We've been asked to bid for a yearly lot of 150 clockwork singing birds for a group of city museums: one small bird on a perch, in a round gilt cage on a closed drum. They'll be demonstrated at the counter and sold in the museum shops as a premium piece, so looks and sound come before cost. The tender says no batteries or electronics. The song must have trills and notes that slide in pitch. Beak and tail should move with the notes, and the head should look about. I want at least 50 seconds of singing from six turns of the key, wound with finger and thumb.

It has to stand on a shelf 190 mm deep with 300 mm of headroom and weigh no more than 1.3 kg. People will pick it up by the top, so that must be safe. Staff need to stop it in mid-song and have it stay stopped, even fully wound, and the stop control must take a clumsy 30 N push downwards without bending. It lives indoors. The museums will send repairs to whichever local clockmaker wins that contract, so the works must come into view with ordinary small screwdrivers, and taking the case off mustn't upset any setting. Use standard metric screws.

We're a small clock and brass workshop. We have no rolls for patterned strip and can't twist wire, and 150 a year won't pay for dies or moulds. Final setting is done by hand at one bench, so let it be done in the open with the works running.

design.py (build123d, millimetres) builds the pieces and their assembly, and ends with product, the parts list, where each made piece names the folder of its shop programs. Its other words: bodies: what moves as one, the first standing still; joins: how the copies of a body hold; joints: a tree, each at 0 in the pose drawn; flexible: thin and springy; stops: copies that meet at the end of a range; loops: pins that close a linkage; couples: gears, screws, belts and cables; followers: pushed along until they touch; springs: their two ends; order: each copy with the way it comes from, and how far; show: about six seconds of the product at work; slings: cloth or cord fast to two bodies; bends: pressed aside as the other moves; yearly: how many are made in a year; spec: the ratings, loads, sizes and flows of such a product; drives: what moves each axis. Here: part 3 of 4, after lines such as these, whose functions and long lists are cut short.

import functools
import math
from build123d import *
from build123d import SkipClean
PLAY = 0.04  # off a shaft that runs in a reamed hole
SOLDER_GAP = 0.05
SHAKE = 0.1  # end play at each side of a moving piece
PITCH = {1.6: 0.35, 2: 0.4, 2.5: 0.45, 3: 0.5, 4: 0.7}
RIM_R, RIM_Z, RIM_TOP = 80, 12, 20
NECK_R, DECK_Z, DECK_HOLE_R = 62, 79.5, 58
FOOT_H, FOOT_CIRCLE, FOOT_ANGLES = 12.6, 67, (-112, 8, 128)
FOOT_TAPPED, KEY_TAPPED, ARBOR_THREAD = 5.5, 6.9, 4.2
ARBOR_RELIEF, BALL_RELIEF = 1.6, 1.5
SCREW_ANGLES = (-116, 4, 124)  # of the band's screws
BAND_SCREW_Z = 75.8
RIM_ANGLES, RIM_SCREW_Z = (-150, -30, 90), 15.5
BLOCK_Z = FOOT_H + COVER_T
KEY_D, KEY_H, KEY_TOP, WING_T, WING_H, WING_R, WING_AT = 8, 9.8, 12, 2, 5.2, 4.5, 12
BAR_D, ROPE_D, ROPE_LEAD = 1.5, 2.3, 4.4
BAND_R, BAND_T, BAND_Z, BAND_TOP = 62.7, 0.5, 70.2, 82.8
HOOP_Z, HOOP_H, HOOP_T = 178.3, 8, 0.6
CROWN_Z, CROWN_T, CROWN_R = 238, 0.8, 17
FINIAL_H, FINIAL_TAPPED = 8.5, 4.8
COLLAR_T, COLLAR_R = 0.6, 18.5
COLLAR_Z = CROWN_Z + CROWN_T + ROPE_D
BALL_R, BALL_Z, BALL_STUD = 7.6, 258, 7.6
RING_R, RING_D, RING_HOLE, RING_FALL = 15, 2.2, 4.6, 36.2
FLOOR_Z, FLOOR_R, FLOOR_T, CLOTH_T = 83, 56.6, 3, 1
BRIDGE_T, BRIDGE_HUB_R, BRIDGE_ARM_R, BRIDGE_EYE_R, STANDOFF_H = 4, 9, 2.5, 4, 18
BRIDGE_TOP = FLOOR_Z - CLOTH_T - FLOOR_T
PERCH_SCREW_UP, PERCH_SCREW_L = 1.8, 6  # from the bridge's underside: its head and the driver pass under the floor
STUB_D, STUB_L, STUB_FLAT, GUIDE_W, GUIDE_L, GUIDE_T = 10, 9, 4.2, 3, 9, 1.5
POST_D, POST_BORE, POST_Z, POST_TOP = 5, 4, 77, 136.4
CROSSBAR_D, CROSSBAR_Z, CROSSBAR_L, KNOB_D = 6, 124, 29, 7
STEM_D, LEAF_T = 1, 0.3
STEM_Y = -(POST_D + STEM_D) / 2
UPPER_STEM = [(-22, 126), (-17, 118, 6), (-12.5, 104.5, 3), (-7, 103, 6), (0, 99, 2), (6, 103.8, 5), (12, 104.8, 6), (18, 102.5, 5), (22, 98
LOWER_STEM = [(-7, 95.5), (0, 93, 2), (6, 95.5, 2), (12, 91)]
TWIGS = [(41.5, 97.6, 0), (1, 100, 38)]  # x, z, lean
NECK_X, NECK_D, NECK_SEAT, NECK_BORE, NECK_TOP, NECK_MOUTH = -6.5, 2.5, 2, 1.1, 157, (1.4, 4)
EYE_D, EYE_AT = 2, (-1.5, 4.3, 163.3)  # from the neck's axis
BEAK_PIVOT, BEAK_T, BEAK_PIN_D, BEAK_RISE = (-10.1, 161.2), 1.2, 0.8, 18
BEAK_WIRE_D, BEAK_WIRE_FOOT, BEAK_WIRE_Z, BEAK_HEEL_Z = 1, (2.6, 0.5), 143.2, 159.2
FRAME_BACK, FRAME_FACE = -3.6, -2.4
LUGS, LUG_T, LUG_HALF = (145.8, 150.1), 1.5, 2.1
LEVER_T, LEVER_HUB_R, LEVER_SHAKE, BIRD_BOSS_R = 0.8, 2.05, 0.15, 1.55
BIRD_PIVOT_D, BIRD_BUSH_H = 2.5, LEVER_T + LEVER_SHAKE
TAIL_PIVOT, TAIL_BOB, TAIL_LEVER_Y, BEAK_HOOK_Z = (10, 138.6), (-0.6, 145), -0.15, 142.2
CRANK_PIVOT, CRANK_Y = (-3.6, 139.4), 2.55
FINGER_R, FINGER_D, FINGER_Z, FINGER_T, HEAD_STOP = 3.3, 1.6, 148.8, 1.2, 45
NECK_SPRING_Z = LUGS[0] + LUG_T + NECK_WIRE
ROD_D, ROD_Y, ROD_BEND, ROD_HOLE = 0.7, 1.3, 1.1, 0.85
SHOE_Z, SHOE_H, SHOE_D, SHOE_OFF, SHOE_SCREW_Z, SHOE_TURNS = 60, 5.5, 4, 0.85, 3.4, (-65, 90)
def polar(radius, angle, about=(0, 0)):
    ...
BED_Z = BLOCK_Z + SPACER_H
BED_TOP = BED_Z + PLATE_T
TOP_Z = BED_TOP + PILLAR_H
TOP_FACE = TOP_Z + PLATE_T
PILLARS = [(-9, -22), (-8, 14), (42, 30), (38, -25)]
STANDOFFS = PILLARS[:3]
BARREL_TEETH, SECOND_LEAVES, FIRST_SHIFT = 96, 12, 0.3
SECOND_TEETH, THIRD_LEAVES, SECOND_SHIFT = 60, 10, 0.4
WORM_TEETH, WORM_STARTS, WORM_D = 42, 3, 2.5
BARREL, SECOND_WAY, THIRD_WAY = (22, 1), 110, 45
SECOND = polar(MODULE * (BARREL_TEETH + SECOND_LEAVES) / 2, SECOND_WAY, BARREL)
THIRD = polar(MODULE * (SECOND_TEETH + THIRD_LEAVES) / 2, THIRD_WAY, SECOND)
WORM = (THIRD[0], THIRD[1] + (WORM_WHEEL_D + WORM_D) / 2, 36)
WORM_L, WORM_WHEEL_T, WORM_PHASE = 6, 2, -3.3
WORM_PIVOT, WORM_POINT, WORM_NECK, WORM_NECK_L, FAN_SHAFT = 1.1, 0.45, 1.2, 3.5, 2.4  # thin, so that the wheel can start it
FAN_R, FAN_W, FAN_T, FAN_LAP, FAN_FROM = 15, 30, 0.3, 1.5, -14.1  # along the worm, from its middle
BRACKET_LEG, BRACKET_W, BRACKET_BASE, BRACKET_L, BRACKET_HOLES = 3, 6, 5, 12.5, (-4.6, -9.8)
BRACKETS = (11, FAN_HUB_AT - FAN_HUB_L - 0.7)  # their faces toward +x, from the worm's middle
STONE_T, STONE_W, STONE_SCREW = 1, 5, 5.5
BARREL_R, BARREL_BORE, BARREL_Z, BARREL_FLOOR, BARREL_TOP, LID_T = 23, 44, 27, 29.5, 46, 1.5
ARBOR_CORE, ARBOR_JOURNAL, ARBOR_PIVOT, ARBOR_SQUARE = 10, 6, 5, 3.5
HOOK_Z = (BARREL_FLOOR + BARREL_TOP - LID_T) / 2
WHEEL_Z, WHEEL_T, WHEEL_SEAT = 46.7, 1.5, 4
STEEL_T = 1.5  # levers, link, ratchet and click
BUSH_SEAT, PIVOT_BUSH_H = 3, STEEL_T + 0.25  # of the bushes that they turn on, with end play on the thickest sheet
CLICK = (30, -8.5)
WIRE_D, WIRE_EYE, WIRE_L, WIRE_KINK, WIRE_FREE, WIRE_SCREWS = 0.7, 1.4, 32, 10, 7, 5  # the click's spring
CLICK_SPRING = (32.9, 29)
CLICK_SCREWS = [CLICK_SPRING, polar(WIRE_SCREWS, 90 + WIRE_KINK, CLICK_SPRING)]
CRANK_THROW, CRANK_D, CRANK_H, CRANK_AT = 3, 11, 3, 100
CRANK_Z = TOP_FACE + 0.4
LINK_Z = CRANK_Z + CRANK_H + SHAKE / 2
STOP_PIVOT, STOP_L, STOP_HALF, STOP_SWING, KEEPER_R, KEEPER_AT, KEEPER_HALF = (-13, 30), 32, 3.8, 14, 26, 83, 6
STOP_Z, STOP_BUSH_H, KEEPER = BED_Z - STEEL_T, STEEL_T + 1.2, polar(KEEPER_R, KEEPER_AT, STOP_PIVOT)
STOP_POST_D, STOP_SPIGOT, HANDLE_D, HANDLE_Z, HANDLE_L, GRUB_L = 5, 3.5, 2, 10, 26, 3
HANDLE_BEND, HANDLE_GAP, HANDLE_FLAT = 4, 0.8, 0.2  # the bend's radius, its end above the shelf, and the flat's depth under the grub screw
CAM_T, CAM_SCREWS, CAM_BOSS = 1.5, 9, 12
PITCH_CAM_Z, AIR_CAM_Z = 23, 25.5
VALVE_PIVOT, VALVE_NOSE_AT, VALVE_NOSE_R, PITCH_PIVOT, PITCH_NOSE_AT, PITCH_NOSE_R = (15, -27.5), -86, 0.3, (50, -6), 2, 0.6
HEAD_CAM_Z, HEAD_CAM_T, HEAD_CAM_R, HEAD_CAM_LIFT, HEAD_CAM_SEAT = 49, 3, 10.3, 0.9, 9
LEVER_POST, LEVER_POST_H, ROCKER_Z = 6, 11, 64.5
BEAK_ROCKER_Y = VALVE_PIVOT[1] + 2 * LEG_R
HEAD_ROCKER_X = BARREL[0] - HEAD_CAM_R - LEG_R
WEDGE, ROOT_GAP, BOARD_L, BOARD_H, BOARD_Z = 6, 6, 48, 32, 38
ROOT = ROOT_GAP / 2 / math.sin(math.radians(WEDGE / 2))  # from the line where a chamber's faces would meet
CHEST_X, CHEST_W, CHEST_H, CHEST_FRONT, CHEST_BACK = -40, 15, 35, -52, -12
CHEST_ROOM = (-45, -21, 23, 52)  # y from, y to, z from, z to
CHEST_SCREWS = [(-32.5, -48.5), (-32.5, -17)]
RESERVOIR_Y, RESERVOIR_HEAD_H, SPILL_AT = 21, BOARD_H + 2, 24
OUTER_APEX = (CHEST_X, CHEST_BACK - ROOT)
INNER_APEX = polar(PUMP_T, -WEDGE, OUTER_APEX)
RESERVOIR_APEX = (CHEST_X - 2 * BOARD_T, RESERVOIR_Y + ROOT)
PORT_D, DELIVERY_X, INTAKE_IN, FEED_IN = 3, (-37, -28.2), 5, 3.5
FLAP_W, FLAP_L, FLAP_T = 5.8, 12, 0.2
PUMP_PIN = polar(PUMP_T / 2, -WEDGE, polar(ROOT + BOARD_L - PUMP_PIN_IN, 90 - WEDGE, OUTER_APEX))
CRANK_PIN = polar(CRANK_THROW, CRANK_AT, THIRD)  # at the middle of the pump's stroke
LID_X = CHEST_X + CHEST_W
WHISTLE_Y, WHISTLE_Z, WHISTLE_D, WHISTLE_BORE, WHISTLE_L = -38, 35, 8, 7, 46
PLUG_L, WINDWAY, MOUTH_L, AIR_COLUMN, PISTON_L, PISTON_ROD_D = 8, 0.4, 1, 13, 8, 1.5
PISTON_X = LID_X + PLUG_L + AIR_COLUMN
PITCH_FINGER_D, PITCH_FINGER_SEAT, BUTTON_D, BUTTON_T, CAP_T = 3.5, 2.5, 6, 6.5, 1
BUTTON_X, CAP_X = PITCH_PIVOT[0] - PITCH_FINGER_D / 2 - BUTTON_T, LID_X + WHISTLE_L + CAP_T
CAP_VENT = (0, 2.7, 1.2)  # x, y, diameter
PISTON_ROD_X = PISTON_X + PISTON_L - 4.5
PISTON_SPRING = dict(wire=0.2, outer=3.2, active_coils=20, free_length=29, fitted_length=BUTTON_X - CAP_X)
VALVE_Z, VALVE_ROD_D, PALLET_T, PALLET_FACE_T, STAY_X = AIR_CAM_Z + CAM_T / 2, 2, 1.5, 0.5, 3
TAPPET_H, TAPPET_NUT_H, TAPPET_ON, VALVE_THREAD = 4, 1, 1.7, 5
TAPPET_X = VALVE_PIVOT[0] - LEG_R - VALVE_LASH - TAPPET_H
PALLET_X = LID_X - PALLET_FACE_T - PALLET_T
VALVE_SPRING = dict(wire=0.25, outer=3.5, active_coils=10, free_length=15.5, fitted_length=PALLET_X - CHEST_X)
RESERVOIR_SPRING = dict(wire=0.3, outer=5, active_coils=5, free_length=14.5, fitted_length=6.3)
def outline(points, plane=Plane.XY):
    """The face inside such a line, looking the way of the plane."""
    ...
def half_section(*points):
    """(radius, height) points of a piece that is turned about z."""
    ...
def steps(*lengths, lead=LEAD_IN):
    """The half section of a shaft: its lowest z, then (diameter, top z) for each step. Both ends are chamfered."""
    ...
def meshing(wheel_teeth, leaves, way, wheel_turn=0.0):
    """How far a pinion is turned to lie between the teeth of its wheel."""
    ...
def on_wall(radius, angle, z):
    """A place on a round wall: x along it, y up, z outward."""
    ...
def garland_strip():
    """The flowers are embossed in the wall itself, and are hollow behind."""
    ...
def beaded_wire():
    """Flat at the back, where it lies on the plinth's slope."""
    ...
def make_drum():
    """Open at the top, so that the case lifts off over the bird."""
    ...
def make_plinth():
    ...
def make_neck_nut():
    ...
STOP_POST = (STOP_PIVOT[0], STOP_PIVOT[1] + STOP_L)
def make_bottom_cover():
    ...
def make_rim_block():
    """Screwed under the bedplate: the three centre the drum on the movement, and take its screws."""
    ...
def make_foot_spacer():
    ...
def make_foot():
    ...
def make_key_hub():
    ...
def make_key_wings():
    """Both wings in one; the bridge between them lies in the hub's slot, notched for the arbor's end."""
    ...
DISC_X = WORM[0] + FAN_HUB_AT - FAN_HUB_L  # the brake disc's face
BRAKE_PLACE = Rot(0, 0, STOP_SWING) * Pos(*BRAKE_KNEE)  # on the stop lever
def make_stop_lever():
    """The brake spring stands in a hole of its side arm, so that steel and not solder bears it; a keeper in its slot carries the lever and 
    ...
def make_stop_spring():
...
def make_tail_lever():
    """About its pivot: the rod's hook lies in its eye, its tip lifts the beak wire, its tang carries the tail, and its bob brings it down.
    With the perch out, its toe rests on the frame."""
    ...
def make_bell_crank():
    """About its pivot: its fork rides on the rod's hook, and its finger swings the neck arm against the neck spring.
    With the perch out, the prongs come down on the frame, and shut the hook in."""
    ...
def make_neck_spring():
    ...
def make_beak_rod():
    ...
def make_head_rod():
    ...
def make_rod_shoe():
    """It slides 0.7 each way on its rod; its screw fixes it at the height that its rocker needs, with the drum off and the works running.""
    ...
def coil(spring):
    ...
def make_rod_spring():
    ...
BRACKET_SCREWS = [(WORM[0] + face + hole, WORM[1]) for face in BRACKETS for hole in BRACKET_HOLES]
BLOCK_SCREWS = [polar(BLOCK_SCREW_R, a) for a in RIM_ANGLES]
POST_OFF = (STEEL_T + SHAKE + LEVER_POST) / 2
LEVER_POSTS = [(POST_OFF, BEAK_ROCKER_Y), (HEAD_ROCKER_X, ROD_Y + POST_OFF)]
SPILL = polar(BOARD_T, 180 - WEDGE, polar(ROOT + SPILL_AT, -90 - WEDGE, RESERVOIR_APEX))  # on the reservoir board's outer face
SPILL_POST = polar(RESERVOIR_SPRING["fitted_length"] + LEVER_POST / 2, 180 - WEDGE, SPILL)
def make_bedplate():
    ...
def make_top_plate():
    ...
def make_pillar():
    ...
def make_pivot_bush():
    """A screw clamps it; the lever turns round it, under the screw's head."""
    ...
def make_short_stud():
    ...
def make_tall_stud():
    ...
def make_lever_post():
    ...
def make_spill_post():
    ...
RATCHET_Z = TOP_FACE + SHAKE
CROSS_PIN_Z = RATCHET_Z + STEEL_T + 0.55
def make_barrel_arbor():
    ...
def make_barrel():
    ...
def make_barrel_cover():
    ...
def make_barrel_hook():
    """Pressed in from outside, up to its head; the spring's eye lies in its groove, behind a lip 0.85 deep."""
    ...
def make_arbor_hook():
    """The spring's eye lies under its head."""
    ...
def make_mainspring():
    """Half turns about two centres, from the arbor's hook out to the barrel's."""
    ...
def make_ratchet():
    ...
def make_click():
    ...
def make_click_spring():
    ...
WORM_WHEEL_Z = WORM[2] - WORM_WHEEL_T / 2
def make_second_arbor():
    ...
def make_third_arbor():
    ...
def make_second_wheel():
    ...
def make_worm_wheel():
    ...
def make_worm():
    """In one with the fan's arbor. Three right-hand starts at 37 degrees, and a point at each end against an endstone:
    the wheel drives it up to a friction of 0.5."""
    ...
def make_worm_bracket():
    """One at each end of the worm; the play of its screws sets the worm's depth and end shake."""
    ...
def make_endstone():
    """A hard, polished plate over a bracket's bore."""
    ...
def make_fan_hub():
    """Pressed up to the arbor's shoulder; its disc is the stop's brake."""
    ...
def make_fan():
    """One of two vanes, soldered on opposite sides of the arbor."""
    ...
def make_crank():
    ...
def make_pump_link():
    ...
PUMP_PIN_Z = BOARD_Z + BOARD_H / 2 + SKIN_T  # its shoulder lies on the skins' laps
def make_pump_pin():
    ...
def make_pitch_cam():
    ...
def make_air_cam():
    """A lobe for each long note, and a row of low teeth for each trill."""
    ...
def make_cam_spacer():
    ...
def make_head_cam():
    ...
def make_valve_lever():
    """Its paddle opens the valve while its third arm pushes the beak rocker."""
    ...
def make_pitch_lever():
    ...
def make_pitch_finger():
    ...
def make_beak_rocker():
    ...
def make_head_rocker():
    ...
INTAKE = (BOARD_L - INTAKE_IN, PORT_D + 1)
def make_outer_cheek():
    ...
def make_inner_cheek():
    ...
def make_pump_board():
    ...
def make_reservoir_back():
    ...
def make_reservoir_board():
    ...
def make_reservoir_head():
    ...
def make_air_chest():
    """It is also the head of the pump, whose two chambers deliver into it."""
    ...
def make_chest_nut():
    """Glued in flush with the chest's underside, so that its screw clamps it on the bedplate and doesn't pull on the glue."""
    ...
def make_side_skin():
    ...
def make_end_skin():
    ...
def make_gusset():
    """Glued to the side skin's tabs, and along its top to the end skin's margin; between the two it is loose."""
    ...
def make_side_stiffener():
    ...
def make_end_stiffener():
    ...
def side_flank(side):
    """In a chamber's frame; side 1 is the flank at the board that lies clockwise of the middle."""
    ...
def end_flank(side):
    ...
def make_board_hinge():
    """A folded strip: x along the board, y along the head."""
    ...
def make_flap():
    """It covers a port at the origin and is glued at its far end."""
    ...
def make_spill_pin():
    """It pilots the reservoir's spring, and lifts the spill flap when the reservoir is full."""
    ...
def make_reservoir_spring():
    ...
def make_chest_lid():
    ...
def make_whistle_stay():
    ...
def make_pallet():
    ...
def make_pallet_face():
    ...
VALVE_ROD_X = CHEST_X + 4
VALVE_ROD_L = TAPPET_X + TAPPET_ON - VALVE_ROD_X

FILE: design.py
def make_valve_rod():
    """Its end is threaded for the tappet."""
    with BuildPart() as rod:
        revolve(steps(0, (VALVE_ROD_D, VALVE_ROD_L)))
    return rod.part


def make_valve_spring():
    return coil(VALVE_SPRING)


MOUTH_FLOOR, LIP_FOOT, LIP_ANGLE = WHISTLE_BORE / 2 - 0.5, PLUG_L + MOUTH_L, 35
MOUTH = [(PLUG_L, WHISTLE_D), (PLUG_L, MOUTH_FLOOR), (LIP_FOOT, MOUTH_FLOOR), polar(WHISTLE_D, LIP_ANGLE, (LIP_FOOT, MOUTH_FLOOR))]  # along, up


def make_whistle():
    """Along z, its mouth toward +y; the mouth's far side is bevelled to a lip."""
    with BuildPart() as whistle:
        with BuildSketch():
            Circle(WHISTLE_D / 2)
            Circle(WHISTLE_BORE / 2, mode=Mode.SUBTRACT)
        extrude(amount=WHISTLE_L)
        extrude(outline(MOUTH, Plane((0, 0, 0), x_dir=(0, 0, 1), z_dir=(-1, 0, 0))), amount=WHISTLE_D, both=True, mode=Mode.SUBTRACT)
    return whistle.part


def make_whistle_plug():
    """Its flat leaves the windway."""
    with BuildPart() as plug:
        with BuildSketch():
            Circle((WHISTLE_BORE - SOLDER_GAP) / 2)
            with Locations((0, WHISTLE_BORE / 2 - WINDWAY)):
                Rectangle(WHISTLE_BORE, 1, align=(Align.CENTER, Align.MIN), mode=Mode.SUBTRACT)
        extrude(amount=PLUG_L)
    return plug.part


def make_piston():
    with BuildPart() as piston:
        revolve(steps(0, (WHISTLE_BORE - PLAY, PISTON_L)))
        with Locations((0, 0, PISTON_L)):
            Hole((PISTON_ROD_D + SOLDER_GAP) / 2, 5)
    return piston.part


def make_piston_rod():
    with BuildPart() as rod:
        revolve(steps(0, (PISTON_ROD_D, BUTTON_X - 0.5 - PISTON_ROD_X)))
    return rod.part


def make_piston_button():
    with BuildPart() as button:
        revolve(steps(-3.5, (2.6, 0), (4, BUTTON_T - 1.2), (BUTTON_D, BUTTON_T)))
        with Locations(Plane.XY.reverse().offset(3.5)):
            Hole((PISTON_ROD_D + SOLDER_GAP) / 2, 3.2)
    return button.part


def make_piston_spring():
    return coil(PISTON_SPRING)


def make_whistle_cap():
    """It guides the piston's rod and vents the room behind the piston."""
    with BuildPart() as cap:
        revolve(steps(-3, (10, CAP_T)))
        with Locations(Plane.XY.reverse().offset(3)):
            CounterBoreHole((PISTON_ROD_D + 0.1) / 2, (WHISTLE_D + 0.1) / 2, 3)
        with Locations(CAP_VENT[:2]):
            Hole(CAP_VENT[2] / 2)
    return cap.part


# ================================================================ bought pieces
def pan_screw(size, length, head_d, head_h):
    """ISO 7045."""
    with BuildPart() as screw:
        revolve(half_section((0, -length), (0.38 * size, -length), (size / 2, 0.12 * size - length), (size / 2, 0),
                             (head_d / 2, 0), (head_d / 2, 0.45 * head_h), (0.29 * head_d, head_h), (0, head_h)))
        with Locations((0, 0, head_h)):
            Box(0.5 * head_d, 0.2 * size, head_h, mode=Mode.SUBTRACT)
            Box(0.2 * size, 0.5 * head_d, head_h, mode=Mode.SUBTRACT)
    return screw.part


def slotted_screw(size, length, head_d, head_h):
    with BuildPart() as screw:
        revolve(half_section((0, -length), (0.38 * size, -length), (size / 2, 0.12 * size - length), (size / 2, 0),
                             (head_d / 2, 0), (head_d / 2, head_h, 0.8 * head_h), (0, head_h)))
        with Locations((0, 0, head_h)):
            Box(head_d + 1, 0.25 * size, head_h, mode=Mode.SUBTRACT)
    return screw.part


def set_screw(size, length):
    """ISO 4026."""
    with BuildPart() as screw:
        revolve(half_section((0, -length), (0.38 * size, -length), (size / 2, 0.12 * size - length), (size / 2, 0), (0, 0)))
        with BuildSketch():
            RegularPolygon(0.225 * size, 6, major_radius=False)
        extrude(amount=-0.58 * size, mode=Mode.SUBTRACT)
    return screw.part


def hex_nut(size, flats, height):
    with BuildPart() as nut:
        with BuildSketch():
            RegularPolygon(flats / 2, 6, major_radius=False)
            Circle(size / 2, mode=Mode.SUBTRACT)
        extrude(amount=height)
    return nut.part


def dome_nut(size, flats, hexagon, height, depth):
    """DIN 1587."""
    radius = 0.475 * flats
    with BuildPart() as nut:
        with BuildSketch():
            RegularPolygon(flats / 2, 6, major_radius=False)
        extrude(amount=hexagon)
        Cylinder(radius, height - radius, align=(Align.CENTER, Align.CENTER, Align.MIN))
        with Locations((0, 0, height - radius)):
            Sphere(radius)
        with Locations(Plane.XY.reverse()):
            Hole(size / 2, depth)
    return nut.part


def washer(bore, outside, thickness):
    with BuildPart() as disc:
        with BuildSketch():
            Circle(outside / 2)
            Circle(bore / 2, mode=Mode.SUBTRACT)
        extrude(amount=thickness)
    return disc.part


def dowel(diameter, length):
    with BuildPart() as pin:
        Cylinder(diameter / 2, length, align=(Align.CENTER, Align.CENTER, Align.MIN))
        chamfer(pin.edges().filter_by(GeomType.CIRCLE), diameter / 10)
    return pin.part


def glass_eye():
    with BuildPart() as eye:
        Sphere(EYE_D / 2)
    return eye.part


# ================================================================ places
def upright(y):
    """For a flat piece drawn in the side view: it stands from y toward -y."""
    return Plane((0, y, 0), x_dir=(1, 0, 0), z_dir=(0, -1, 0)).location


def side_on(point, y, thickness):
    """For a flat piece drawn in the side view about a point: it lies between y and y + thickness."""
    return Plane((point[0], y + thickness, point[1]), x_dir=(1, 0, 0), z_dir=(0, -1, 0)).location


def pointing(origin, way, x_way=None):
    return Plane(origin, x_dir=x_way, z_dir=way).location


def board_place(apex, heading, side):
    """A board whose face runs out from the apex along the heading; its thickness lies to the left (1) or right (-1)."""
    return Plane((*polar(ROOT, heading, apex), BOARD_Z), x_dir=(*polar(1, heading), 0), z_dir=(*polar(1, heading + 90 * side), 0)).location


def chamber(apex, heading):
    return Pos(*apex, BOARD_Z) * Rot(0, 0, heading - 90)


ALONG_X = dict(way=(1, 0, 0), x_way=(0, 1, 0))
UNDER = Rot(180, 0, 0)
CHAMBERS = [chamber(OUTER_APEX, 90 - WEDGE / 2), chamber(INNER_APEX, 90 - 1.5 * WEDGE), chamber(RESERVOIR_APEX, -90 - WEDGE / 2)]
OUTER_CHEEK, INNER_CHEEK = board_place(OUTER_APEX, 90, 1), board_place(INNER_APEX, 90 - 2 * WEDGE, -1)
PUMP_BOARD, RESERVOIR_BOARD = board_place(OUTER_APEX, 90 - WEDGE, -1), board_place(RESERVOIR_APEX, -90 - WEDGE, -1)
PUMP_HINGE, RESERVOIR_HINGE = polar(ROOT, 90 - WEDGE, OUTER_APEX), polar(ROOT, -90 - WEDGE, RESERVOIR_APEX)
SPILL_WAY = (*polar(1, -WEDGE), 0)
SPILL_PLACE = pointing((*polar(RESERVOIR_SPRING["fitted_length"], 180 - WEDGE, SPILL), BOARD_Z), SPILL_WAY)
SECOND_TURN = meshing(BARREL_TEETH, SECOND_LEAVES, SECOND_WAY)
THIRD_TURN = meshing(SECOND_TEETH, THIRD_LEAVES, THIRD_WAY)
LINK_WAY = math.degrees(math.atan2(PUMP_PIN[1] - CRANK_PIN[1], PUMP_PIN[0] - CRANK_PIN[0]))
CAM_SCREW_PLACES = [polar(CAM_SCREWS, a, BARREL) for a in (0, 180)]
PIVOT_PLACES = [  # stop lever's keeper, click, pitch lever, valve lever, beak rocker, head rocker, pump link
    Pos(*KEEPER, BED_Z) * UNDER, Pos(*CLICK, TOP_FACE), Pos(*PITCH_PIVOT, PITCH_CAM_Z - SHAKE / 2), Pos(*VALVE_PIVOT, AIR_CAM_Z - SHAKE / 2),
    pointing((POST_OFF - LEVER_POST / 2, BEAK_ROCKER_Y, ROCKER_Z), (-1, 0, 0)), pointing((HEAD_ROCKER_X, ROD_Y + POST_OFF - LEVER_POST / 2, ROCKER_Z), (0, -1, 0)),
    Pos(*CRANK_PIN, CRANK_Z + CRANK_H)]
BIRD_PIVOTS = [(TAIL_PIVOT, TAIL_LEVER_Y - SHAKE / 2), (CRANK_PIVOT, CRANK_Y - SHAKE / 2)]
SPRAY = upright(STEM_Y)
TWIG_PLACES = [upright(STEM_Y - STEM_D) * Pos(x, z) * Rot(0, 0, lean) for x, z, lean in TWIGS]
LEAVES = [  # stem, share of its length, heading, roll, behind it
    (UPPER_STEM, 0.215, 105, 0, True), (UPPER_STEM, 0.1, -140, 0, False), (UPPER_STEM, 0.285, 180, 10, False), (UPPER_STEM, 0.41, 140, -25, False),
    (LOWER_STEM, 0.24, 150, 10, True), (LOWER_STEM, 0.85, -15, 0, False), (UPPER_STEM, 0.68, -35, 0, False), (UPPER_STEM, 0.79, -55, 20, True),
    (UPPER_STEM, 0.975, 15, 0, True), (UPPER_STEM, 0.895, -70, 0, True)]
SMALL_LEAVES = [(UPPER_STEM, 0.045, 130, 0, False), (UPPER_STEM, 0.045, 25, 0, True), (UPPER_STEM, 0.57, -100, 55, False), (LOWER_STEM, 0.12, -125, 40, False),
                (UPPER_STEM, 0.59, 95, 40, True)]
END_LEAVES = [place * end_leaf_place(heading) for place, heading in zip(TWIG_PLACES, (-70, -50))]
SHOE_PLACES = [Pos(0, side * ROD_Y, SHOE_Z) * Rot(0, 0, turn) * Pos(SHOE_OFF, 0, 0) for side, turn in zip((-1, 1), SHOE_TURNS)]
STONE_PLACES = [pointing((WORM[0] + face, *WORM[1:]), (side, 0, 0), (0, 0, -1)) for face, side in ((BRACKETS[0], 1), (BRACKETS[1] - BRACKET_LEG, -1))]
CLICK_SPRING_PLACE = Pos(*CLICK_SPRING, TOP_FACE + WIRE_D / 2)
STOP_SPRING_PLACE = Pos(*STOP_PIVOT, STOP_Z) * BRAKE_PLACE * upright(0)
NECK_SPRING_PLACE = Pos(NECK_X, 0, NECK_SPRING_Z)
RING_PLACE = Pos(0, 0, BALL_Z) * Rot(-RING_FALL, 0, 0) * Pos(0, RING_R - 1, 0) * Rot(0, 0, 90)

if __name__ == "__main__":
    foot, bar, rope_bar, pillar = make_foot(), make_bar(), twisted_wire(), make_pillar()
    neck_nut, rim_block, twig, large_leaf, small_leaf = make_neck_nut(), make_rim_block(), make_twig(), make_leaf(), make_small_leaf()
    rod_shoe, rod_spring, lever_post = make_rod_shoe(), make_rod_spring(), make_lever_post()
    side_skin, end_skin, board_hinge, flap = make_side_skin(), make_end_skin(), make_board_hinge(), make_flap()
    band_screw, spacer, eye, pillar_nut = slotted_screw(2, 4, 4, 1.3), make_foot_spacer(), glass_eye(), hex_nut(3, 5.5, 2.4)
    foot_screw, post_screw, cam_screw, short_screw = pan_screw(3, 12, 5.6, 2.4), pan_screw(2.5, 5, 5, 2.1), pan_screw(2, 6, 4, 1.6), pan_screw(2, 4, 4, 1.6)
    pivot_bush, bird_bush, side_card, end_card = make_pivot_bush(), make_bird_bush(), make_side_stiffener(), make_end_stiffener()
    gusset, plumage, worm_bracket, endstone, vane = make_gusset(), body_plumage(), make_worm_bracket(), make_endstone(), make_fan()
    chest_nut, rim_screw, spring_screw, bridge_screw = make_chest_nut(), slotted_screw(1.6, 4, 3.2, 1), pan_screw(2, 3, 4, 1.6), pan_screw(3, 8, 5.6, 2.4)
    standoff, shoe_screw = hex_nut(3, 5.5, STANDOFF_H), set_screw(1.6, 3)
    assembly = Compound(children=[
        make_drum(),  # Drum
        garland_strip(),  # Garland
        make_plinth(),  # Plinth
        beaded_wire(),  # Bead row
        *[on_wall(NECK_R + 0.05, a, BAND_SCREW_Z).location * neck_nut for a in SCREW_ANGLES],  # Neck nut
        *[on_wall(RIM_R, a, RIM_SCREW_Z).location * rim_screw for a in RIM_ANGLES],  # Rim screw
        Pos(0, 0, FOOT_H) * make_bottom_cover(),  # Bottom cover
        *[Pos(0, 0, BLOCK_Z) * Rot(0, 0, a) * rim_block for a in RIM_ANGLES],  # Rim block
        *[Pos(*p, BED_TOP) * post_screw for p in BLOCK_SCREWS],  # Block screw
        *[Pos(*polar(FOOT_CIRCLE, a), BLOCK_Z) * spacer for a in FOOT_ANGLES],  # Foot spacer
        *[Pos(*polar(FOOT_CIRCLE, a)) * foot for a in FOOT_ANGLES],  # Foot
        *[Pos(*polar(FOOT_CIRCLE, a), BED_TOP) * foot_screw for a in FOOT_ANGLES],  # Foot screw
        Pos(*BARREL, KEY_TOP - KEY_H) * make_key_hub(),  # Key hub
        Pos(*BARREL, KEY_TOP - KEY_H) * upright(WING_T / 2) * make_key_wings(),  # Key wings
        Pos(*STOP_PIVOT, STOP_Z) * make_stop_lever(),  # Stop lever
        STOP_SPRING_PLACE * make_stop_spring(),  # Stop spring
        Pos(*STOP_PIVOT, STOP_Z - 0.55) * washer(3.2, 7, 0.5),  # Wave washer
        Pos(*STOP_PIVOT, BED_Z) * UNDER * make_stop_bush(),  # Stop bush
        Pos(*STOP_PIVOT, BED_Z - STOP_BUSH_H) * UNDER * pan_screw(2, 5, 4, 1.6),  # Stop screw

        Pos(*STOP_POST, HANDLE_Z) * make_stop_post(),  # Stop post
        pointing((STOP_POST[0], STOP_POST[1] - STOP_POST_D / 2, HANDLE_Z), **ALONG_X) * make_stop_handle(),  # Stop handle
        Pos(*STOP_POST, HANDLE_Z - HANDLE_D / 2 + HANDLE_FLAT - GRUB_L) * UNDER * set_screw(2, GRUB_L),  # Handle screw
        make_lower_band(),  # Lower band
        Pos(0, 0, BAND_Z) * lower_laurel(),  # Lower laurel
        *[on_wall(BAND_R, a, BAND_SCREW_Z).location * Rot(0, 0, -50) * band_screw for a in SCREW_ANGLES],  # Band screw
        Pos(0, 0, HOOP_Z) * make_upper_band(),  # Upper band
        Pos(0, 0, HOOP_Z) * upper_laurel(),  # Upper laurel
        *[Rot(0, 0, a) * bar for a, d in BAR_PLACES if d == BAR_D],  # Bar
        *[Rot(0, 0, a) * rope_bar for a, d in BAR_PLACES if d == ROPE_D],  # Rope bar
        Pos(0, 0, CROWN_Z) * make_crown_disc(),  # Crown disc
        Pos(0, 0, COLLAR_Z) * Rot(0, 0, -90) * make_crown_collar(),  # Crown collar
        Pos(0, 0, CROWN_Z - FINIAL_H) * make_finial(),  # Finial
        Pos(0, 0, COLLAR_Z + COLLAR_T) * make_ball(),  # Ball
        RING_PLACE * make_ring(),  # Ring
        *[Pos(*p, TOP_FACE) * standoff for p in STANDOFFS],  # Standoff
        Pos(0, 0, BRIDGE_TOP - BRIDGE_T) * make_perch_bridge(),  # Perch bridge
        *[Pos(*p, BRIDGE_TOP) * bridge_screw for p in STANDOFFS],  # Bridge screw
        Pos(0, 0, BRIDGE_TOP) * make_floor_board(),  # Floor board
        Pos(0, 0, BRIDGE_TOP + FLOOR_T) * make_floor_cloth(),  # Floor cloth
        Pos(0, 0, FLOOR_Z) * make_perch_foot(),  # Perch foot
        on_wall(STUB_FLAT + PERCH_SCREW_L, 180, BRIDGE_TOP - BRIDGE_T + PERCH_SCREW_UP).location * pan_screw(2, PERCH_SCREW_L, 4, 1.6),  # Perch screw
        Pos(0, 0, FLOOR_Z - STUB_L) * make_rod_guide(),  # Rod guide
        Pos(0, 0, POST_Z) * make_perch_post(),  # Perch post
        Pos(0, 0, CROSSBAR_Z) * Rot(90, 0, 0) * make_crossbar(),  # Crossbar
        SPRAY * make_upper_stem(),  # Upper stem
        SPRAY * make_lower_stem(),  # Lower stem
        *[place * twig for place in TWIG_PLACES],  # Twig
        *[SPRAY * leaf_place(*row) * large_leaf for row in LEAVES],  # Leaf
        *[SPRAY * leaf_place(*row) * small_leaf for row in SMALL_LEAVES],  # Small leaf
        *[place * small_leaf for place in END_LEAVES],  # Small leaf
        make_bird_frame(),  # Bird frame
        make_left_body(),  # Left body
        make_right_body(),  # Right body
        plumage,  # Left plumage
        mirrored(plumage),  # Right plumage
        side_on(TAIL_PIVOT, TAIL_LEVER_Y, LEVER_T) * make_tail_lever(),  # Tail lever
        TAIL_PLACE * tail_feathers(),  # Tail
        side_on(CRANK_PIVOT, CRANK_Y, LEVER_T) * make_bell_crank(),  # Bell crank
        *[pointing((x, y, z), (0, 1, 0)) * bird_bush for (x, z), y in BIRD_PIVOTS],  # Bird bush
        *[pointing((x, y + BIRD_BUSH_H, z), (0, 1, 0)) * rim_screw for (x, z), y in BIRD_PIVOTS],  # Bird screw
        Pos(NECK_X, 0, 0) * make_neck(),  # Neck
        Pos(NECK_X, 0, FINGER_Z) * make_neck_arm(),  # Neck arm
        NECK_SPRING_PLACE * make_neck_spring(),  # Neck spring
        Pos(NECK_X, 0, BEAK_WIRE_Z) * make_beak_wire(),  # Beak wire
        Pos(NECK_X, 0, 0) * make_head(),  # Head
        Pos(NECK_X, 0, 0) * head_plumage(),  # Head plumage
        Pos(NECK_X, 0, 0) * UPPER_BEAK_PLACE * make_upper_beak(),  # Upper beak
        side_on(BEAK_PIVOT, -BEAK_T / 2, BEAK_T) * make_lower_beak(),  # Lower beak
        pointing((BEAK_PIVOT[0], -4, BEAK_PIVOT[1]), (0, 1, 0)) * dowel(BEAK_PIN_D, 8),  # Beak pin
        *[Pos(NECK_X + EYE_AT[0], side * EYE_AT[1], EYE_AT[2]) * eye for side in (-1, 1)],  # Eye
        pointing((0, -ROD_Y, 0), (1, 0, 0), (0, 1, 0)) * make_beak_rod(),  # Beak rod
        pointing((0, ROD_Y, 0), (1, 0, 0), (0, 1, 0)) * make_head_rod(),  # Head rod
        *[place * rod_shoe for place in SHOE_PLACES],  # Rod shoe
        *[place * on_wall(ROD_D / 2 - SHOE_OFF + 3, 0, SHOE_SCREW_Z).location * shoe_screw for place in SHOE_PLACES],  # Shoe screw
        *[Pos(0, side * ROD_Y, SHOE_Z + SHOE_H) * rod_spring for side in (-1, 1)],  # Rod spring
        Pos(0, 0, BED_Z) * make_bedplate(),  # Bedplate
        Pos(0, 0, TOP_Z) * make_top_plate(),  # Top plate
        *[Pos(*p, BED_TOP) * pillar for p in PILLARS],  # Pillar
        *[Pos(*p, z) * pillar_nut for z, places in ((BED_Z - 2.4, PILLARS), (TOP_FACE, PILLARS[3:])) for p in places],  # Pillar nut
        Pos(*PITCH_PIVOT, BED_TOP) * make_short_stud(),  # Short stud
        Pos(*VALVE_PIVOT, BED_TOP) * make_tall_stud(),  # Tall stud
        *[Pos(*p, TOP_FACE) * Rot(0, 0, a) * lever_post for p, a in zip(LEVER_POSTS, (0, 90))],  # Lever post
        Pos(*SPILL_POST, BED_TOP) * Rot(0, 0, -WEDGE) * make_spill_post(),  # Spill post
        *[Pos(*p, z) * UNDER * post_screw for z, places in ((TOP_Z, LEVER_POSTS), (BED_Z, [*BRACKET_SCREWS, SPILL_POST])) for p in places],  # Post screw
        *[place * pivot_bush for place in PIVOT_PLACES],  # Pivot bush
        *[place * Pos(0, 0, PIVOT_BUSH_H) * short_screw for place in PIVOT_PLACES],  # Pivot screw
        Pos(*BARREL) * make_barrel_arbor(),  # Barrel arbor
        pointing((BARREL[0] + ARBOR_CORE / 2, BARREL[1], HOOK_Z), (1, 0, 0)) * make_arbor_hook(),  # Arbor hook
        Pos(*BARREL) * make_barrel(),  # Barrel
        pointing((BARREL[0] + BARREL_R, BARREL[1], HOOK_Z), (1, 0, 0)) * make_barrel_hook(),  # Barrel hook
        Pos(*BARREL, HOOK_Z) * make_mainspring(),  # Mainspring
        Pos(*BARREL) * make_barrel_cover(),  # Barrel cover
        Pos(*BARREL, PITCH_CAM_Z) * make_pitch_cam(),  # Pitch cam
        Pos(*BARREL, PITCH_CAM_Z + CAM_T) * make_cam_spacer(),  # Cam spacer
        Pos(*BARREL, AIR_CAM_Z) * make_air_cam(),  # Air cam
        *[Pos(*p, PITCH_CAM_Z) * UNDER * cam_screw for p in CAM_SCREW_PLACES],  # Cam screw
        Pos(*BARREL, HEAD_CAM_Z) * make_head_cam(),  # Head cam
        Pos(*BARREL, RATCHET_Z) * make_ratchet(),  # Ratchet
        pointing((BARREL[0] - 4, BARREL[1], CROSS_PIN_Z), (1, 0, 0)) * dowel(1, 8),  # Ratchet pin
        Pos(*CLICK, TOP_FACE + SHAKE / 2) * make_click(),  # Click
        CLICK_SPRING_PLACE * make_click_spring(),  # Click spring
        *[Pos(*p, TOP_FACE + WIRE_D) * spring_screw for p in CLICK_SCREWS],  # Spring screw
        Pos(*SECOND) * Rot(0, 0, SECOND_TURN) * make_second_arbor(),  # Second arbor
        Pos(*SECOND, WHEEL_Z) * make_second_wheel(),  # Second wheel
        Pos(*THIRD) * Rot(0, 0, THIRD_TURN) * make_third_arbor(),  # Third arbor
        Pos(*THIRD, WORM_WHEEL_Z) * Rot(0, 0, WORM_PHASE) * make_worm_wheel(),  # Worm wheel
        Pos(*THIRD, CRANK_Z) * Rot(0, 0, CRANK_AT) * make_crank(),  # Crank
        Pos(*CRANK_PIN, LINK_Z) * Rot(0, 0, LINK_WAY) * make_pump_link(),  # Pump link
        pointing(WORM, **ALONG_X) * make_worm(),  # Worm
        *[Pos(WORM[0] + face, WORM[1], BED_TOP) * worm_bracket for face in BRACKETS],  # Worm bracket
        *[place * endstone for place in STONE_PLACES],  # Endstone
        *[place * Pos(STONE_SCREW, 0, STONE_T) * short_screw for place in STONE_PLACES],  # Endstone screw
        pointing((DISC_X, *WORM[1:]), **ALONG_X) * make_fan_hub(),  # Fan hub
        *[pointing((WORM[0] + FAN_FROM - FAN_W / 2, WORM[1], WORM[2] + side * FAN_SHAFT / 2), (0, 0, side), (0, side, 0)) * vane for side in (1, -1)],  # Fan
        Pos(*VALVE_PIVOT, AIR_CAM_Z) * make_valve_lever(),  # Valve lever
        Pos(*PITCH_PIVOT, PITCH_CAM_Z) * make_pitch_lever(),  # Pitch lever
        Pos(PITCH_PIVOT[0], WHISTLE_Y, PITCH_CAM_Z + STEEL_T) * make_pitch_finger(),  # Pitch finger
        pointing((-STEEL_T / 2, BEAK_ROCKER_Y, ROCKER_Z), **ALONG_X) * make_beak_rocker(),  # Beak rocker
        pointing((HEAD_ROCKER_X, ROD_Y - STEEL_T / 2, ROCKER_Z), (0, 1, 0), (-1, 0, 0)) * make_head_rocker(),  # Head rocker
        make_air_chest(),  # Air chest
        *[Pos(*p, BED_TOP) * chest_nut for p in CHEST_SCREWS],  # Chest nut
        *[Pos(*p, BED_Z) * UNDER * cam_screw for p in CHEST_SCREWS],  # Chest screw
        OUTER_CHEEK * make_outer_cheek(),  # Outer cheek
        INNER_CHEEK * make_inner_cheek(),  # Inner cheek
        PUMP_BOARD * make_pump_board(),  # Pump board
        Pos(*PUMP_PIN, PUMP_PIN_Z) * make_pump_pin(),  # Pump pin
        board_place(RESERVOIR_APEX, -90, 1) * make_reservoir_back(),  # Reservoir back
        Pos(RESERVOIR_APEX[0], RESERVOIR_Y, BOARD_Z) * make_reservoir_head(),  # Reservoir head
        RESERVOIR_BOARD * make_reservoir_board(),  # Reservoir board
        *[Pos(*p, BOARD_Z) * Rot(0, 0, a) * board_hinge for p, a in ((PUMP_HINGE, 90 - WEDGE), (RESERVOIR_HINGE, -90 - WEDGE))],  # Board hinge
        *[place * Rot(0, flip, 0) * side_skin for place in CHAMBERS for flip in (0, 180)],  # Side skin
        *[place * end_skin for place in CHAMBERS],  # End skin
        *[place * Rot(0, flip, 0) * gusset for place in CHAMBERS for flip in (0, 180)],  # Gusset
        *[place * Rot(0, flip, 0) * side_flank(side) * side_card for place in CHAMBERS for flip in (0, 180) for side in (1, -1)],  # Side stiffener
        *[place * end_flank(side) * end_card for place in CHAMBERS for side in (1, -1)],  # End stiffener
        *[pointing((x, CHEST_ROOM[1], BOARD_Z), (0, -1, 0), (1, 0, 0)) * flap for x in DELIVERY_X],  # Flap
        *[place * Pos(at, 0, -FLAP_T) * flap for place, at in ((OUTER_CHEEK, INTAKE[0]), (INNER_CHEEK, INTAKE[0]), (RESERVOIR_BOARD, SPILL_AT))],  # Flap
        SPILL_PLACE * make_spill_pin(),  # Spill pin
        SPILL_PLACE * make_reservoir_spring(),  # Reservoir spring
        pointing((LID_X, WHISTLE_Y, WHISTLE_Z), **ALONG_X) * make_chest_lid(),  # Chest lid
        pointing((LID_X, WHISTLE_Y, WHISTLE_Z), **ALONG_X) * make_whistle(),  # Whistle
        pointing((LID_X, WHISTLE_Y, WHISTLE_Z), **ALONG_X) * make_whistle_plug(),  # Whistle plug
        pointing((LID_X + WHISTLE_L, WHISTLE_Y, WHISTLE_Z), **ALONG_X) * make_whistle_cap(),  # Whistle cap
        pointing((STAY_X, WHISTLE_Y, WHISTLE_Z), **ALONG_X) * make_whistle_stay(),  # Whistle stay
        pointing((PISTON_X, WHISTLE_Y, WHISTLE_Z), **ALONG_X) * make_piston(),  # Piston
        pointing((PISTON_ROD_X, WHISTLE_Y, WHISTLE_Z), **ALONG_X) * make_piston_rod(),  # Piston rod
        pointing((BUTTON_X, WHISTLE_Y, WHISTLE_Z), **ALONG_X) * make_piston_button(),  # Piston button
        pointing((CAP_X, WHISTLE_Y, WHISTLE_Z), **ALONG_X) * make_piston_spring(),  # Piston spring
        pointing((PALLET_X, WHISTLE_Y, WHISTLE_Z), **ALONG_X) * make_pallet(),  # Pallet
        pointing((PALLET_X + PALLET_T, WHISTLE_Y, WHISTLE_Z), **ALONG_X) * make_pallet_face(),  # Pallet face
        pointing((VALVE_ROD_X, WHISTLE_Y, VALVE_Z), **ALONG_X) * make_valve_rod(),  # Valve rod
        pointing((TAPPET_X - TAPPET_NUT_H, WHISTLE_Y, VALVE_Z), **ALONG_X) * hex_nut(2, 4, TAPPET_NUT_H),  # Tappet nut
        pointing((TAPPET_X, WHISTLE_Y, VALVE_Z), **ALONG_X) * dome_nut(2, 4, 1.6, TAPPET_H, 2.4),  # Tappet
        pointing((CHEST_X, WHISTLE_Y, VALVE_Z), **ALONG_X) * make_valve_spring(),  # Valve spring
    ])


# ================================================================ product
def many(name, count, first=1):
    return [f"{name}-{k}" for k in range(first, first + count)]


def made(material, finish, *names, **more):
    return {name: {"folder": name.lower().replace(" ", "_"), "material": material, "finish": finish, **more} for name in names}


def hinge(name, at, axis, moves=None, on="frame", **more):
    return {"name": name, "type": "hinge", "on": on, "moves": moves or name, "at": list(at), "axis": axis, **more}


def slide(name, at, axis, travel, on="frame"):
    return {"name": name, "type": "slide", "on": on, "moves": name, "at": list(at), "axis": axis, "range": travel}


def put(copies, way=None, travel=20, **more):
    return {"put": [copies] if isinstance(copies, str) else copies, **({"from": list(way), "travel": travel} if way else {}), **more}


def group(name, *stages):
    return {"group": name, "steps": list(stages)}


def radial(angle):
    return (*polar(1, angle), 0)


def sloping(angle):
    along, up = polar(1, angle)
    return (along, 0, up)


def pivot(number, way, travel=20):
    return [put(f"{name}-{number}", way, travel) for name in ("Pivot bush", "Pivot screw")]


def thread(size, start, end, male=True):
    return [{"male": male, "d": size, "pitch": PITCH[size], "from": list(start), "to": list(end)}]


def machine_thread(size, length, top=0, male=True):
    return thread(size, (0, 0, top), (0, 0, top - length), male)


X, Y, Z = [1, 0, 0], [0, 1, 0], [0, 0, 1]
UP, DOWN, LEFT, RIGHT, FRONT, BACK = (0, 0, 1), (0, 0, -1), (-1, 0, 0), (1, 0, 0), (0, -1, 0), (0, 1, 0)
SHEET_BRASS, BAR_BRASS, LEVER_STEEL, ARBOR_STEEL = "brass C260", "brass C360", "steel C45", "tool steel O1"
GILT, GROUND, PLUMAGE, FOLIAGE = "gold", "#d9ac48 paint", "#d9ac48 felt", "#5f5630 paint"
ALL_BARS = many("Bar", 25) + many("Rope bar", 5)
STEMS = {id(UPPER_STEM): "Upper stem-1", id(LOWER_STEM): "Lower stem-1"}
LEAF_STEMS = [(f"{name}-{k + 1}", STEMS[id(row[0])], leaf_place(*row)) for name, rows in (("Leaf", LEAVES), ("Small leaf", SMALL_LEAVES)) for k, row in enumerate(rows)]
SKINS = [(many("Side skin", 2, 2 * k + 1) + [f"End skin-{k + 1}"], fixed, moving, body) for k, (fixed, moving, body) in enumerate(
    [("Outer cheek-1", "Pump board-1", "pump"), ("Inner cheek-1", "Pump board-1", "pump"), ("Reservoir back-1", "Reservoir board-1", "reservoir")])]
END_LEAF_COPIES = many("Small leaf", len(END_LEAVES), len(SMALL_LEAVES) + 1)
GUSSETS = [(f"Gusset-{k + 1}", f"Side skin-{k + 1}", f"End skin-{k // 2 + 1}", SKINS[k // 2][2]) for k in range(6)]
CARDS = {f"{kind} skin-{k + 1}": many(f"{kind} stiffener", 2, 2 * k + 1) for kind, count in (("Side", 6), ("End", 3)) for k in range(count)}

product = {
    "name": "Singing bird cage automaton",
    "yearly": 150,
    "pieces": {
        **made(SHEET_BRASS, GILT, "Drum", "Plinth", "Lower band", "Upper band", "Bar", "Crown disc", "Crown collar", "Ring", "Perch post"),
        **made(BAR_BRASS, GILT, "Foot", "Perch foot", "Crossbar"),
        **made(BAR_BRASS, GILT, "Finial", threads=machine_thread(3, FINIAL_TAPPED, FINIAL_H, male=False)),
        **made(BAR_BRASS, GILT, "Ball", threads=machine_thread(3, BALL_STUD - BALL_RELIEF, -BALL_RELIEF)),
        **made(BAR_BRASS, "brass", "Key hub", threads=machine_thread(4, KEY_TAPPED, KEY_H, male=False)),
        **made(BAR_BRASS, "brass", "Bird frame", threads=[t for (x, z), y in BIRD_PIVOTS for t in thread(1.6, (x, y, z), (x, FRAME_BACK, z), male=False)]),
        **made("free-cutting steel 11SMnPb30", "steel", "Valve rod", threads=machine_thread(VALVE_ROD_D, VALVE_THREAD, VALVE_ROD_L)),
        **made("spring steel", "brass", "Stop handle"),
        **made(LEVER_STEEL, "steel", "Stop post", threads=machine_thread(2, GRUB_L, -HANDLE_D / 2, male=False)),
        **made("alloy steel 42CrMo4", "steel", "Barrel arbor", threads=machine_thread(4, ARBOR_THREAD, KEY_TOP - ARBOR_RELIEF)),
        **made("steel DC01", "nickel", "Bottom cover"),
        **made(SHEET_BRASS, "brass", "Key wings", "Bedplate", "Top plate", "Pitch cam", "Air cam", "Head cam", "Cam spacer", "Second wheel", "Pump link",
               "Rim block", "Perch bridge", "Rod guide", "Worm bracket", "Chest lid", "Whistle stay", "Pallet", "Tail lever", "Bell crank", "Neck arm"),
        **made(BAR_BRASS, "brass", "Neck nut", "Chest nut", "Foot spacer", "Pivot bush", "Stop bush", "Pillar", "Short stud", "Tall stud", "Lever post", "Spill post", "Spill pin", "Barrel",
               "Barrel cover", "Worm wheel", "Fan hub", "Crank", "Whistle", "Whistle plug", "Whistle cap", "Piston", "Piston button", "Rod shoe"),
        **made("free-cutting steel 11SMnPb30", "steel", "Arbor hook", "Barrel hook", "Pump pin", "Neck", "Beak wire", "Piston rod", "Pitch finger", "Bird bush"),
        **made(ARBOR_STEEL, "steel", "Second arbor", "Third arbor", "Worm"),
        **made(LEVER_STEEL, "steel", "Stop lever", "Ratchet", "Click", "Valve lever", "Pitch lever", "Beak rocker", "Head rocker"),
        **made("stainless steel 304", "steel", "Beak rod", "Head rod"),
        **made("spring steel", "steel", "Fan", "Endstone", "Rod spring", "Valve spring", "Piston spring", "Reservoir spring"),
        **made("spring steel", "steel", "Click spring", "Neck spring", "Stop spring", flexible=True),
        **made("plywood", "plywood", "Floor board", "Outer cheek", "Inner cheek", "Pump board", "Reservoir back", "Reservoir board"),
        **made("beech", "beech", "Reservoir head"),
        **made("beech", "#e2b521 paint", "Air chest"),
        **made("leather", "#eadfc8 leather", "Side skin", "End skin", "Gusset", "Board hinge", "Flap", "Pallet face"),
        **made("card", "#f2ecdc card", "Side stiffener", "End stiffener", flexible=True),
        **made("felt", "#a39868 felt", "Floor cloth"),
        **made(SHEET_BRASS, "#7c3526 paint", "Upper stem", "Lower stem", "Twig"),
        **made(SHEET_BRASS, FOLIAGE, "Leaf", "Small leaf"),
        **made("resin", GROUND, "Left body", "Right body", "Head"),
        **made("resin", "black plastic", "Upper beak"),
        **made(SHEET_BRASS, "black paint", "Lower beak"),
        "Mainspring": {"bought": "clock mainspring 14 x 0.35 x 1500, hole ends", "material": "spring steel", "finish": "blackened steel", "grams": 58, "flexible": True},
        # Only the straight wire is bought: it is cut and bent to the bars' form by hand, then gilded with the cage
        "Rope bar": {"bought": "twisted brass wire, 2 strands of 1.15, by the metre", "material": "brass", "finish": GILT, "grams": 3.6},
        # The shop has no pattern rolls: ornament is bought by the metre too, cut to length, hooped, soldered on and gilded with case or cage
        "Garland": {"bought": "pattern-rolled brass strip 37 x 0.5, flower garlands, by the metre", "material": "brass", "finish": GILT, "grams": 71},
        "Bead row": {"bought": "beaded brass wire 1.8, flat-backed, by the metre", "material": "brass", "finish": GILT, "grams": 3},
        "Lower laurel": {"bought": "pattern-rolled brass strip 10.4 x 0.4, laurel with beaded edges, by the metre", "material": "brass", "finish": GILT, "grams": 17},
        "Upper laurel": {"bought": "pattern-rolled brass strip 8 x 0.4, laurel with beaded edges, by the metre", "material": "brass", "finish": GILT, "grams": 12},
        **{name: {"bought": f"dyed {kind} feathers, by the bag", "material": "feather", "finish": PLUMAGE, "grams": 0.1}
           for name, kind in (("Left plumage", "left wing and body"), ("Right plumage", "right wing and body"), ("Head plumage", "neck"), ("Tail", "tail"))},
        "Standoff": {"bought": "hex standoff M3 x 18, tapped through", "material": "brass", "finish": "brass", "grams": 3.2, "threads": machine_thread(3, STANDOFF_H, STANDOFF_H, male=False)},
        "Eye": {"bought": "glass eye 2 mm", "material": "glass", "finish": "black plastic", "grams": 0.01},
        "Band screw": {"bought": "slotted pan head screw M2x4 (ISO 1580)", "material": "steel", "finish": "nickel", "grams": 0.2, "threads": machine_thread(2, 4)},
        "Rim screw": {"bought": "slotted pan head screw M1.6x4 (ISO 1580), brass", "material": "brass", "finish": "brass", "grams": 0.1, "threads": machine_thread(1.6, 4)},
        # The same screw, set with thread locker
        "Bird screw": {"bought": "slotted pan head screw M1.6x4 (ISO 1580), brass", "material": "brass", "finish": "brass", "grams": 0.1, "threads": machine_thread(1.6, 4)},
        "Block screw": {"bought": "ISO7045 M2.5x5"},
        "Bridge screw": {"bought": "ISO7045 M3x8"},
        "Endstone screw": {"bought": "ISO7045 M2x4"},
        "Perch screw": {"bought": "ISO7045 M2x6"},
        "Shoe screw": {"bought": "ISO4026 M1.6x3"},
        "Pivot screw": {"bought": "ISO7045 M2x4"},  # set with thread locker
        "Foot screw": {"bought": "ISO7045 M3x12"},
        "Post screw": {"bought": "ISO7045 M2.5x5"},
        "Cam screw": {"bought": "ISO7045 M2x6"},
        "Spring screw": {"bought": "ISO7045 M2x3"},
        "Stop screw": {"bought": "ISO7045 M2x5"},  # set with medium-strength thread locker, since the wave washer drags on its bush
        "Handle screw": {"bought": "ISO4026 M2x3"},
        "Chest screw": {"bought": "ISO7045 M2x6"},
        "Pillar nut": {"bought": "ISO4032 M3"},
        "Tappet": {"bought": "DIN1587 M2"},
        "Tappet nut": {"bought": "ISO4035 M2"},
        "Wave washer": {"bought": "DIN137 M3"},
        "Ratchet pin": {"bought": "spring pin 1 x 8", "material": "spring steel", "finish": "blackened steel", "grams": 0.04},
        "Beak pin": {"bought": "ISO2338 0.8x8"},
    },
    "bodies": {
        "frame": ["Bedplate-1"],
        "arbor": ["Barrel arbor-1", "Arbor hook-1", "Ratchet-1", "Ratchet pin-1", "Key hub-1", "Key wings-1"],
        "click": ["Click-1"],
        # The mainspring is hooked to arbor and barrel alike, and drawn with its turns evenly spread
        "barrel": ["Barrel-1", "Barrel hook-1", "Barrel cover-1", "Mainspring-1", "Pitch cam-1", "Cam spacer-1", "Air cam-1", "Head cam-1", *many("Cam screw", 2)],
        "second": ["Second arbor-1", "Second wheel-1"],
        "third": ["Third arbor-1", "Worm wheel-1", "Crank-1", "Pivot bush-7", "Pivot screw-7"],
        "governor": ["Worm-1", "Fan hub-1", *many("Fan", 2)],
        "link": ["Pump link-1"],
        "pump": ["Pump board-1", "Pump pin-1"],
        "reservoir": ["Reservoir board-1", "Flap-5"],
        "pitch lever": ["Pitch lever-1", "Pitch finger-1"],
        "piston": ["Piston-1", "Piston rod-1", "Piston button-1"],
        "valve lever": ["Valve lever-1"],
        "valve": ["Valve rod-1", "Pallet-1", "Pallet face-1", "Tappet-1", "Tappet nut-1"],
        "beak rocker": ["Beak rocker-1"],
        "beak rod": ["Beak rod-1", "Rod shoe-1", "Shoe screw-1"],
        "tail": ["Tail lever-1", "Tail-1"],
        "head rocker": ["Head rocker-1"],
        "head rod": ["Head rod-1", "Rod shoe-2", "Shoe screw-2"],
        "bell crank": ["Bell crank-1"],
        "head": ["Neck-1", "Neck arm-1", "Head-1", "Head plumage-1", "Upper beak-1", "Beak pin-1", *many("Eye", 2)],
        "beak wire": ["Beak wire-1"],
        "beak": ["Lower beak-1"],
        "stop": ["Stop lever-1", "Stop spring-1", "Stop post-1", "Stop handle-1", "Handle screw-1"],
        "ring": ["Ring-1"],
    },
    "joins": [
        # soft solder
        *[[bar, other, "solder"] for bar in ALL_BARS for other in ("Lower band-1", "Upper band-1", "Crown disc-1")],
        *[[nut, "Drum-1", "solder"] for nut in many("Neck nut", 3)],
        *[[leaf, stem, "solder"] for leaf, stem, _ in LEAF_STEMS],
        *[[piece, "Perch post-1", "solder"] for piece in ("Perch foot-1", "Crossbar-1", "Bird frame-1", "Upper stem-1", "Lower stem-1")],
        *[[twig, other, "solder"] for twig, leaf in zip(many("Twig", 2), END_LEAF_COPIES) for other in ("Upper stem-1", leaf)],
        *[[piece, "Whistle-1", "solder"] for piece in ("Chest lid-1", "Whistle plug-1", "Whistle stay-1")],
        ["Key wings-1", "Key hub-1", "solder"], ["Stop spring-1", "Stop lever-1", "solder"], *[[vane, "Worm-1", "solder"] for vane in many("Fan", 2)], ["Pallet-1", "Valve rod-1", "solder"],
        ["Piston rod-1", "Piston-1", "solder"], ["Piston rod-1", "Piston button-1", "solder"],
        # silver solder
        ["Stop post-1", "Stop lever-1", "solder"], ["Lower laurel-1", "Lower band-1", "solder"], ["Upper laurel-1", "Upper band-1", "solder"],
        ["Garland-1", "Drum-1", "solder"], ["Garland-1", "Plinth-1", "solder"], ["Bead row-1", "Plinth-1", "solder"],
        # press fits
        *[[stud, "Bedplate-1", "press"] for stud in ("Short stud-1", "Tall stud-1")],
        *[[pin, "Barrel arbor-1", "press"] for pin in ("Arbor hook-1", "Ratchet pin-1")],
        ["Barrel hook-1", "Barrel-1", "press"], ["Barrel cover-1", "Barrel-1", "press"], ["Head cam-1", "Barrel cover-1", "press"],
        ["Second wheel-1", "Second arbor-1", "press"], ["Worm wheel-1", "Third arbor-1", "press"], ["Crank-1", "Third arbor-1", "press"],
        ["Fan hub-1", "Worm-1", "press"], ["Neck arm-1", "Neck-1", "press"],
        ["Spill pin-1", "Spill post-1", "press"], ["Pitch finger-1", "Pitch lever-1", "press"],
        # glue
        *[[piece, "Air chest-1", "glue"] for piece in ("Outer cheek-1", "Inner cheek-1", "Chest lid-1", "Board hinge-1", "Flap-1", "Flap-2", "Chest nut-1", "Chest nut-2")],
        *[[skin, board, "glue"] for skins, fixed, moving, _ in SKINS for skin in skins for board in (fixed, moving)],
        *[[card, skin, "glue"] for skin, cards in CARDS.items() for card in cards],
        *[[gusset, skin, "glue"] for gusset, side, end, _ in GUSSETS for skin in (side, end)],
        *[[skin, "Air chest-1" if k < 4 else "Reservoir head-1", "glue"] for k, skin in enumerate(many("Side skin", 6))],
        ["Board hinge-1", "Pump board-1", "glue"], ["Board hinge-2", "Reservoir board-1", "glue"],

        ["Reservoir back-1", "Outer cheek-1", "glue"], ["Reservoir head-1", "Reservoir back-1", "glue"], ["Board hinge-2", "Reservoir head-1", "glue"],
        ["Flap-3", "Outer cheek-1", "glue"], ["Flap-4", "Inner cheek-1", "glue"], ["Flap-5", "Reservoir board-1", "glue"], ["Pump pin-1", "Pump board-1", "glue"],
        ["Pallet face-1", "Pallet-1", "glue"], ["Whistle cap-1", "Whistle-1", "glue"], ["Floor cloth-1", "Floor board-1", "glue"],
        ["Rod guide-1", "Perch foot-1", "glue"], ["Left plumage-1", "Left body-1", "glue"], ["Right plumage-1", "Right body-1", "glue"], ["Tail-1", "Tail lever-1", "glue"],
        *[[piece, "Head-1", "glue"] for piece in ("Neck-1", "Head plumage-1", "Upper beak-1", "Beak pin-1", "Eye-1", "Eye-2")],
        ["Left body-1", "Bird frame-1", "glue"], ["Left body-1", "Right body-1", "glue"],
    ],
    "joints": [
        # The click lets the key turn one way only, and the spring ends its turning after 13 turns
        hinge("wind", (*BARREL, BED_TOP), Z, moves="arbor", holds_by=["Click-1", "Ratchet-1"]),
        hinge("click", (*CLICK, RATCHET_Z), Z, range=[-12, 1]),
        hinge("barrel", (*BARREL, HOOK_Z), Z),
        hinge("second", (*SECOND, WHEEL_Z), Z),
        hinge("third", (*THIRD, WORM[2]), Z),
        hinge("governor", WORM, X),
        hinge("pump", (*PUMP_HINGE, BOARD_Z), Z, flexes="Board hinge-1", range=[-4.5, 4.5]),
        hinge("link", (*PUMP_PIN, LINK_Z + STEEL_T / 2), Z, on="pump"),
        hinge("reservoir", (*RESERVOIR_HINGE, BOARD_Z), Z, flexes="Board hinge-2", range=[-4, 10], holds_by="load"),  # drawn part full; empty, its folds lie flat
        hinge("pitch lever", (*PITCH_PIVOT, PITCH_CAM_Z), Z, range=[-11, 11]),
        slide("piston", (PISTON_X, WHISTLE_Y, WHISTLE_Z), X, [-6, 6]),
        hinge("valve lever", (*VALVE_PIVOT, VALVE_Z), Z, range=[-8, 1]),
        slide("valve", (LID_X, WHISTLE_Y, VALVE_Z), X, [-1.6, 0]),
        hinge("beak rocker", (0, BEAK_ROCKER_Y, ROCKER_Z), X, range=[-0.5, 3.2]),
        slide("beak rod", (0, -ROD_Y, FLOOR_Z), Z, [-0.2, 1.3]),
        hinge("tail", (TAIL_PIVOT[0], 0, TAIL_PIVOT[1]), Y, range=[-1, 7]),
        hinge("head rocker", (HEAD_ROCKER_X, ROD_Y, ROCKER_Z), Y, range=[-5, 5]),
        slide("head rod", (0, ROD_Y, FLOOR_Z), Z, [-0.8, 0.9]),
        hinge("bell crank", (CRANK_PIVOT[0], CRANK_Y, CRANK_PIVOT[1]), Y, range=[-15, 13]),
        hinge("head", (NECK_X, 0, LUGS[1]), Z, range=[-HEAD_STOP, 42]),
        slide("beak wire", (NECK_X, 0, LUGS[1]), Z, [-0.3, 2], on="head"),
        hinge("beak", (BEAK_PIVOT[0], 0, BEAK_PIVOT[1]), Y, on="head", range=[-36, 1]),
        hinge("stop", (*STOP_PIVOT, BED_Z), Z, range=[-STOP_SWING, 0], holds_by=["Wave washer-1", "Stop lever-1"]),
        hinge("ring", (0, 0, BALL_Z), X, range=[0, 179.5 + 2 * RING_FALL], holds_by="hand"),
    ],
    # Clockwork: the mainspring in its going barrel drives every axis. There is no electric part.
    # 56 notes a turn, and trills of 12 to 7 notes a second.
    "drives": [{"joint": "barrel", "by": ["Barrel arbor-1", "Barrel-1"], "rated": 0.22, "peak": 0.44, "speed": 27}],
    "stops": [{"joint": "stop", "at": end, "between": ["Stop lever-1", "Pivot bush-1"]} for end in (-STOP_SWING, 0)]
    + [{"joint": "head", "at": -HEAD_STOP, "between": ["Neck arm-1", "Bird frame-1"]}],
    "couples": [
        {"follows": "second", "drive": "barrel", "ratio": -BARREL_TEETH / SECOND_LEAVES, "between": ["Second arbor-1", "Barrel-1"]},
        {"follows": "third", "drive": "second", "ratio": -SECOND_TEETH / THIRD_LEAVES, "between": ["Third arbor-1", "Second wheel-1"]},
        {"follows": "governor", "drive": "third", "ratio": WORM_TEETH / WORM_STARTS, "between": ["Worm-1", "Worm wheel-1"]},
    ],
    "loops": [{"between": ["link", "third"], "at": [*CRANK_PIN, LINK_Z + STEEL_T / 2], "axis": Z}],
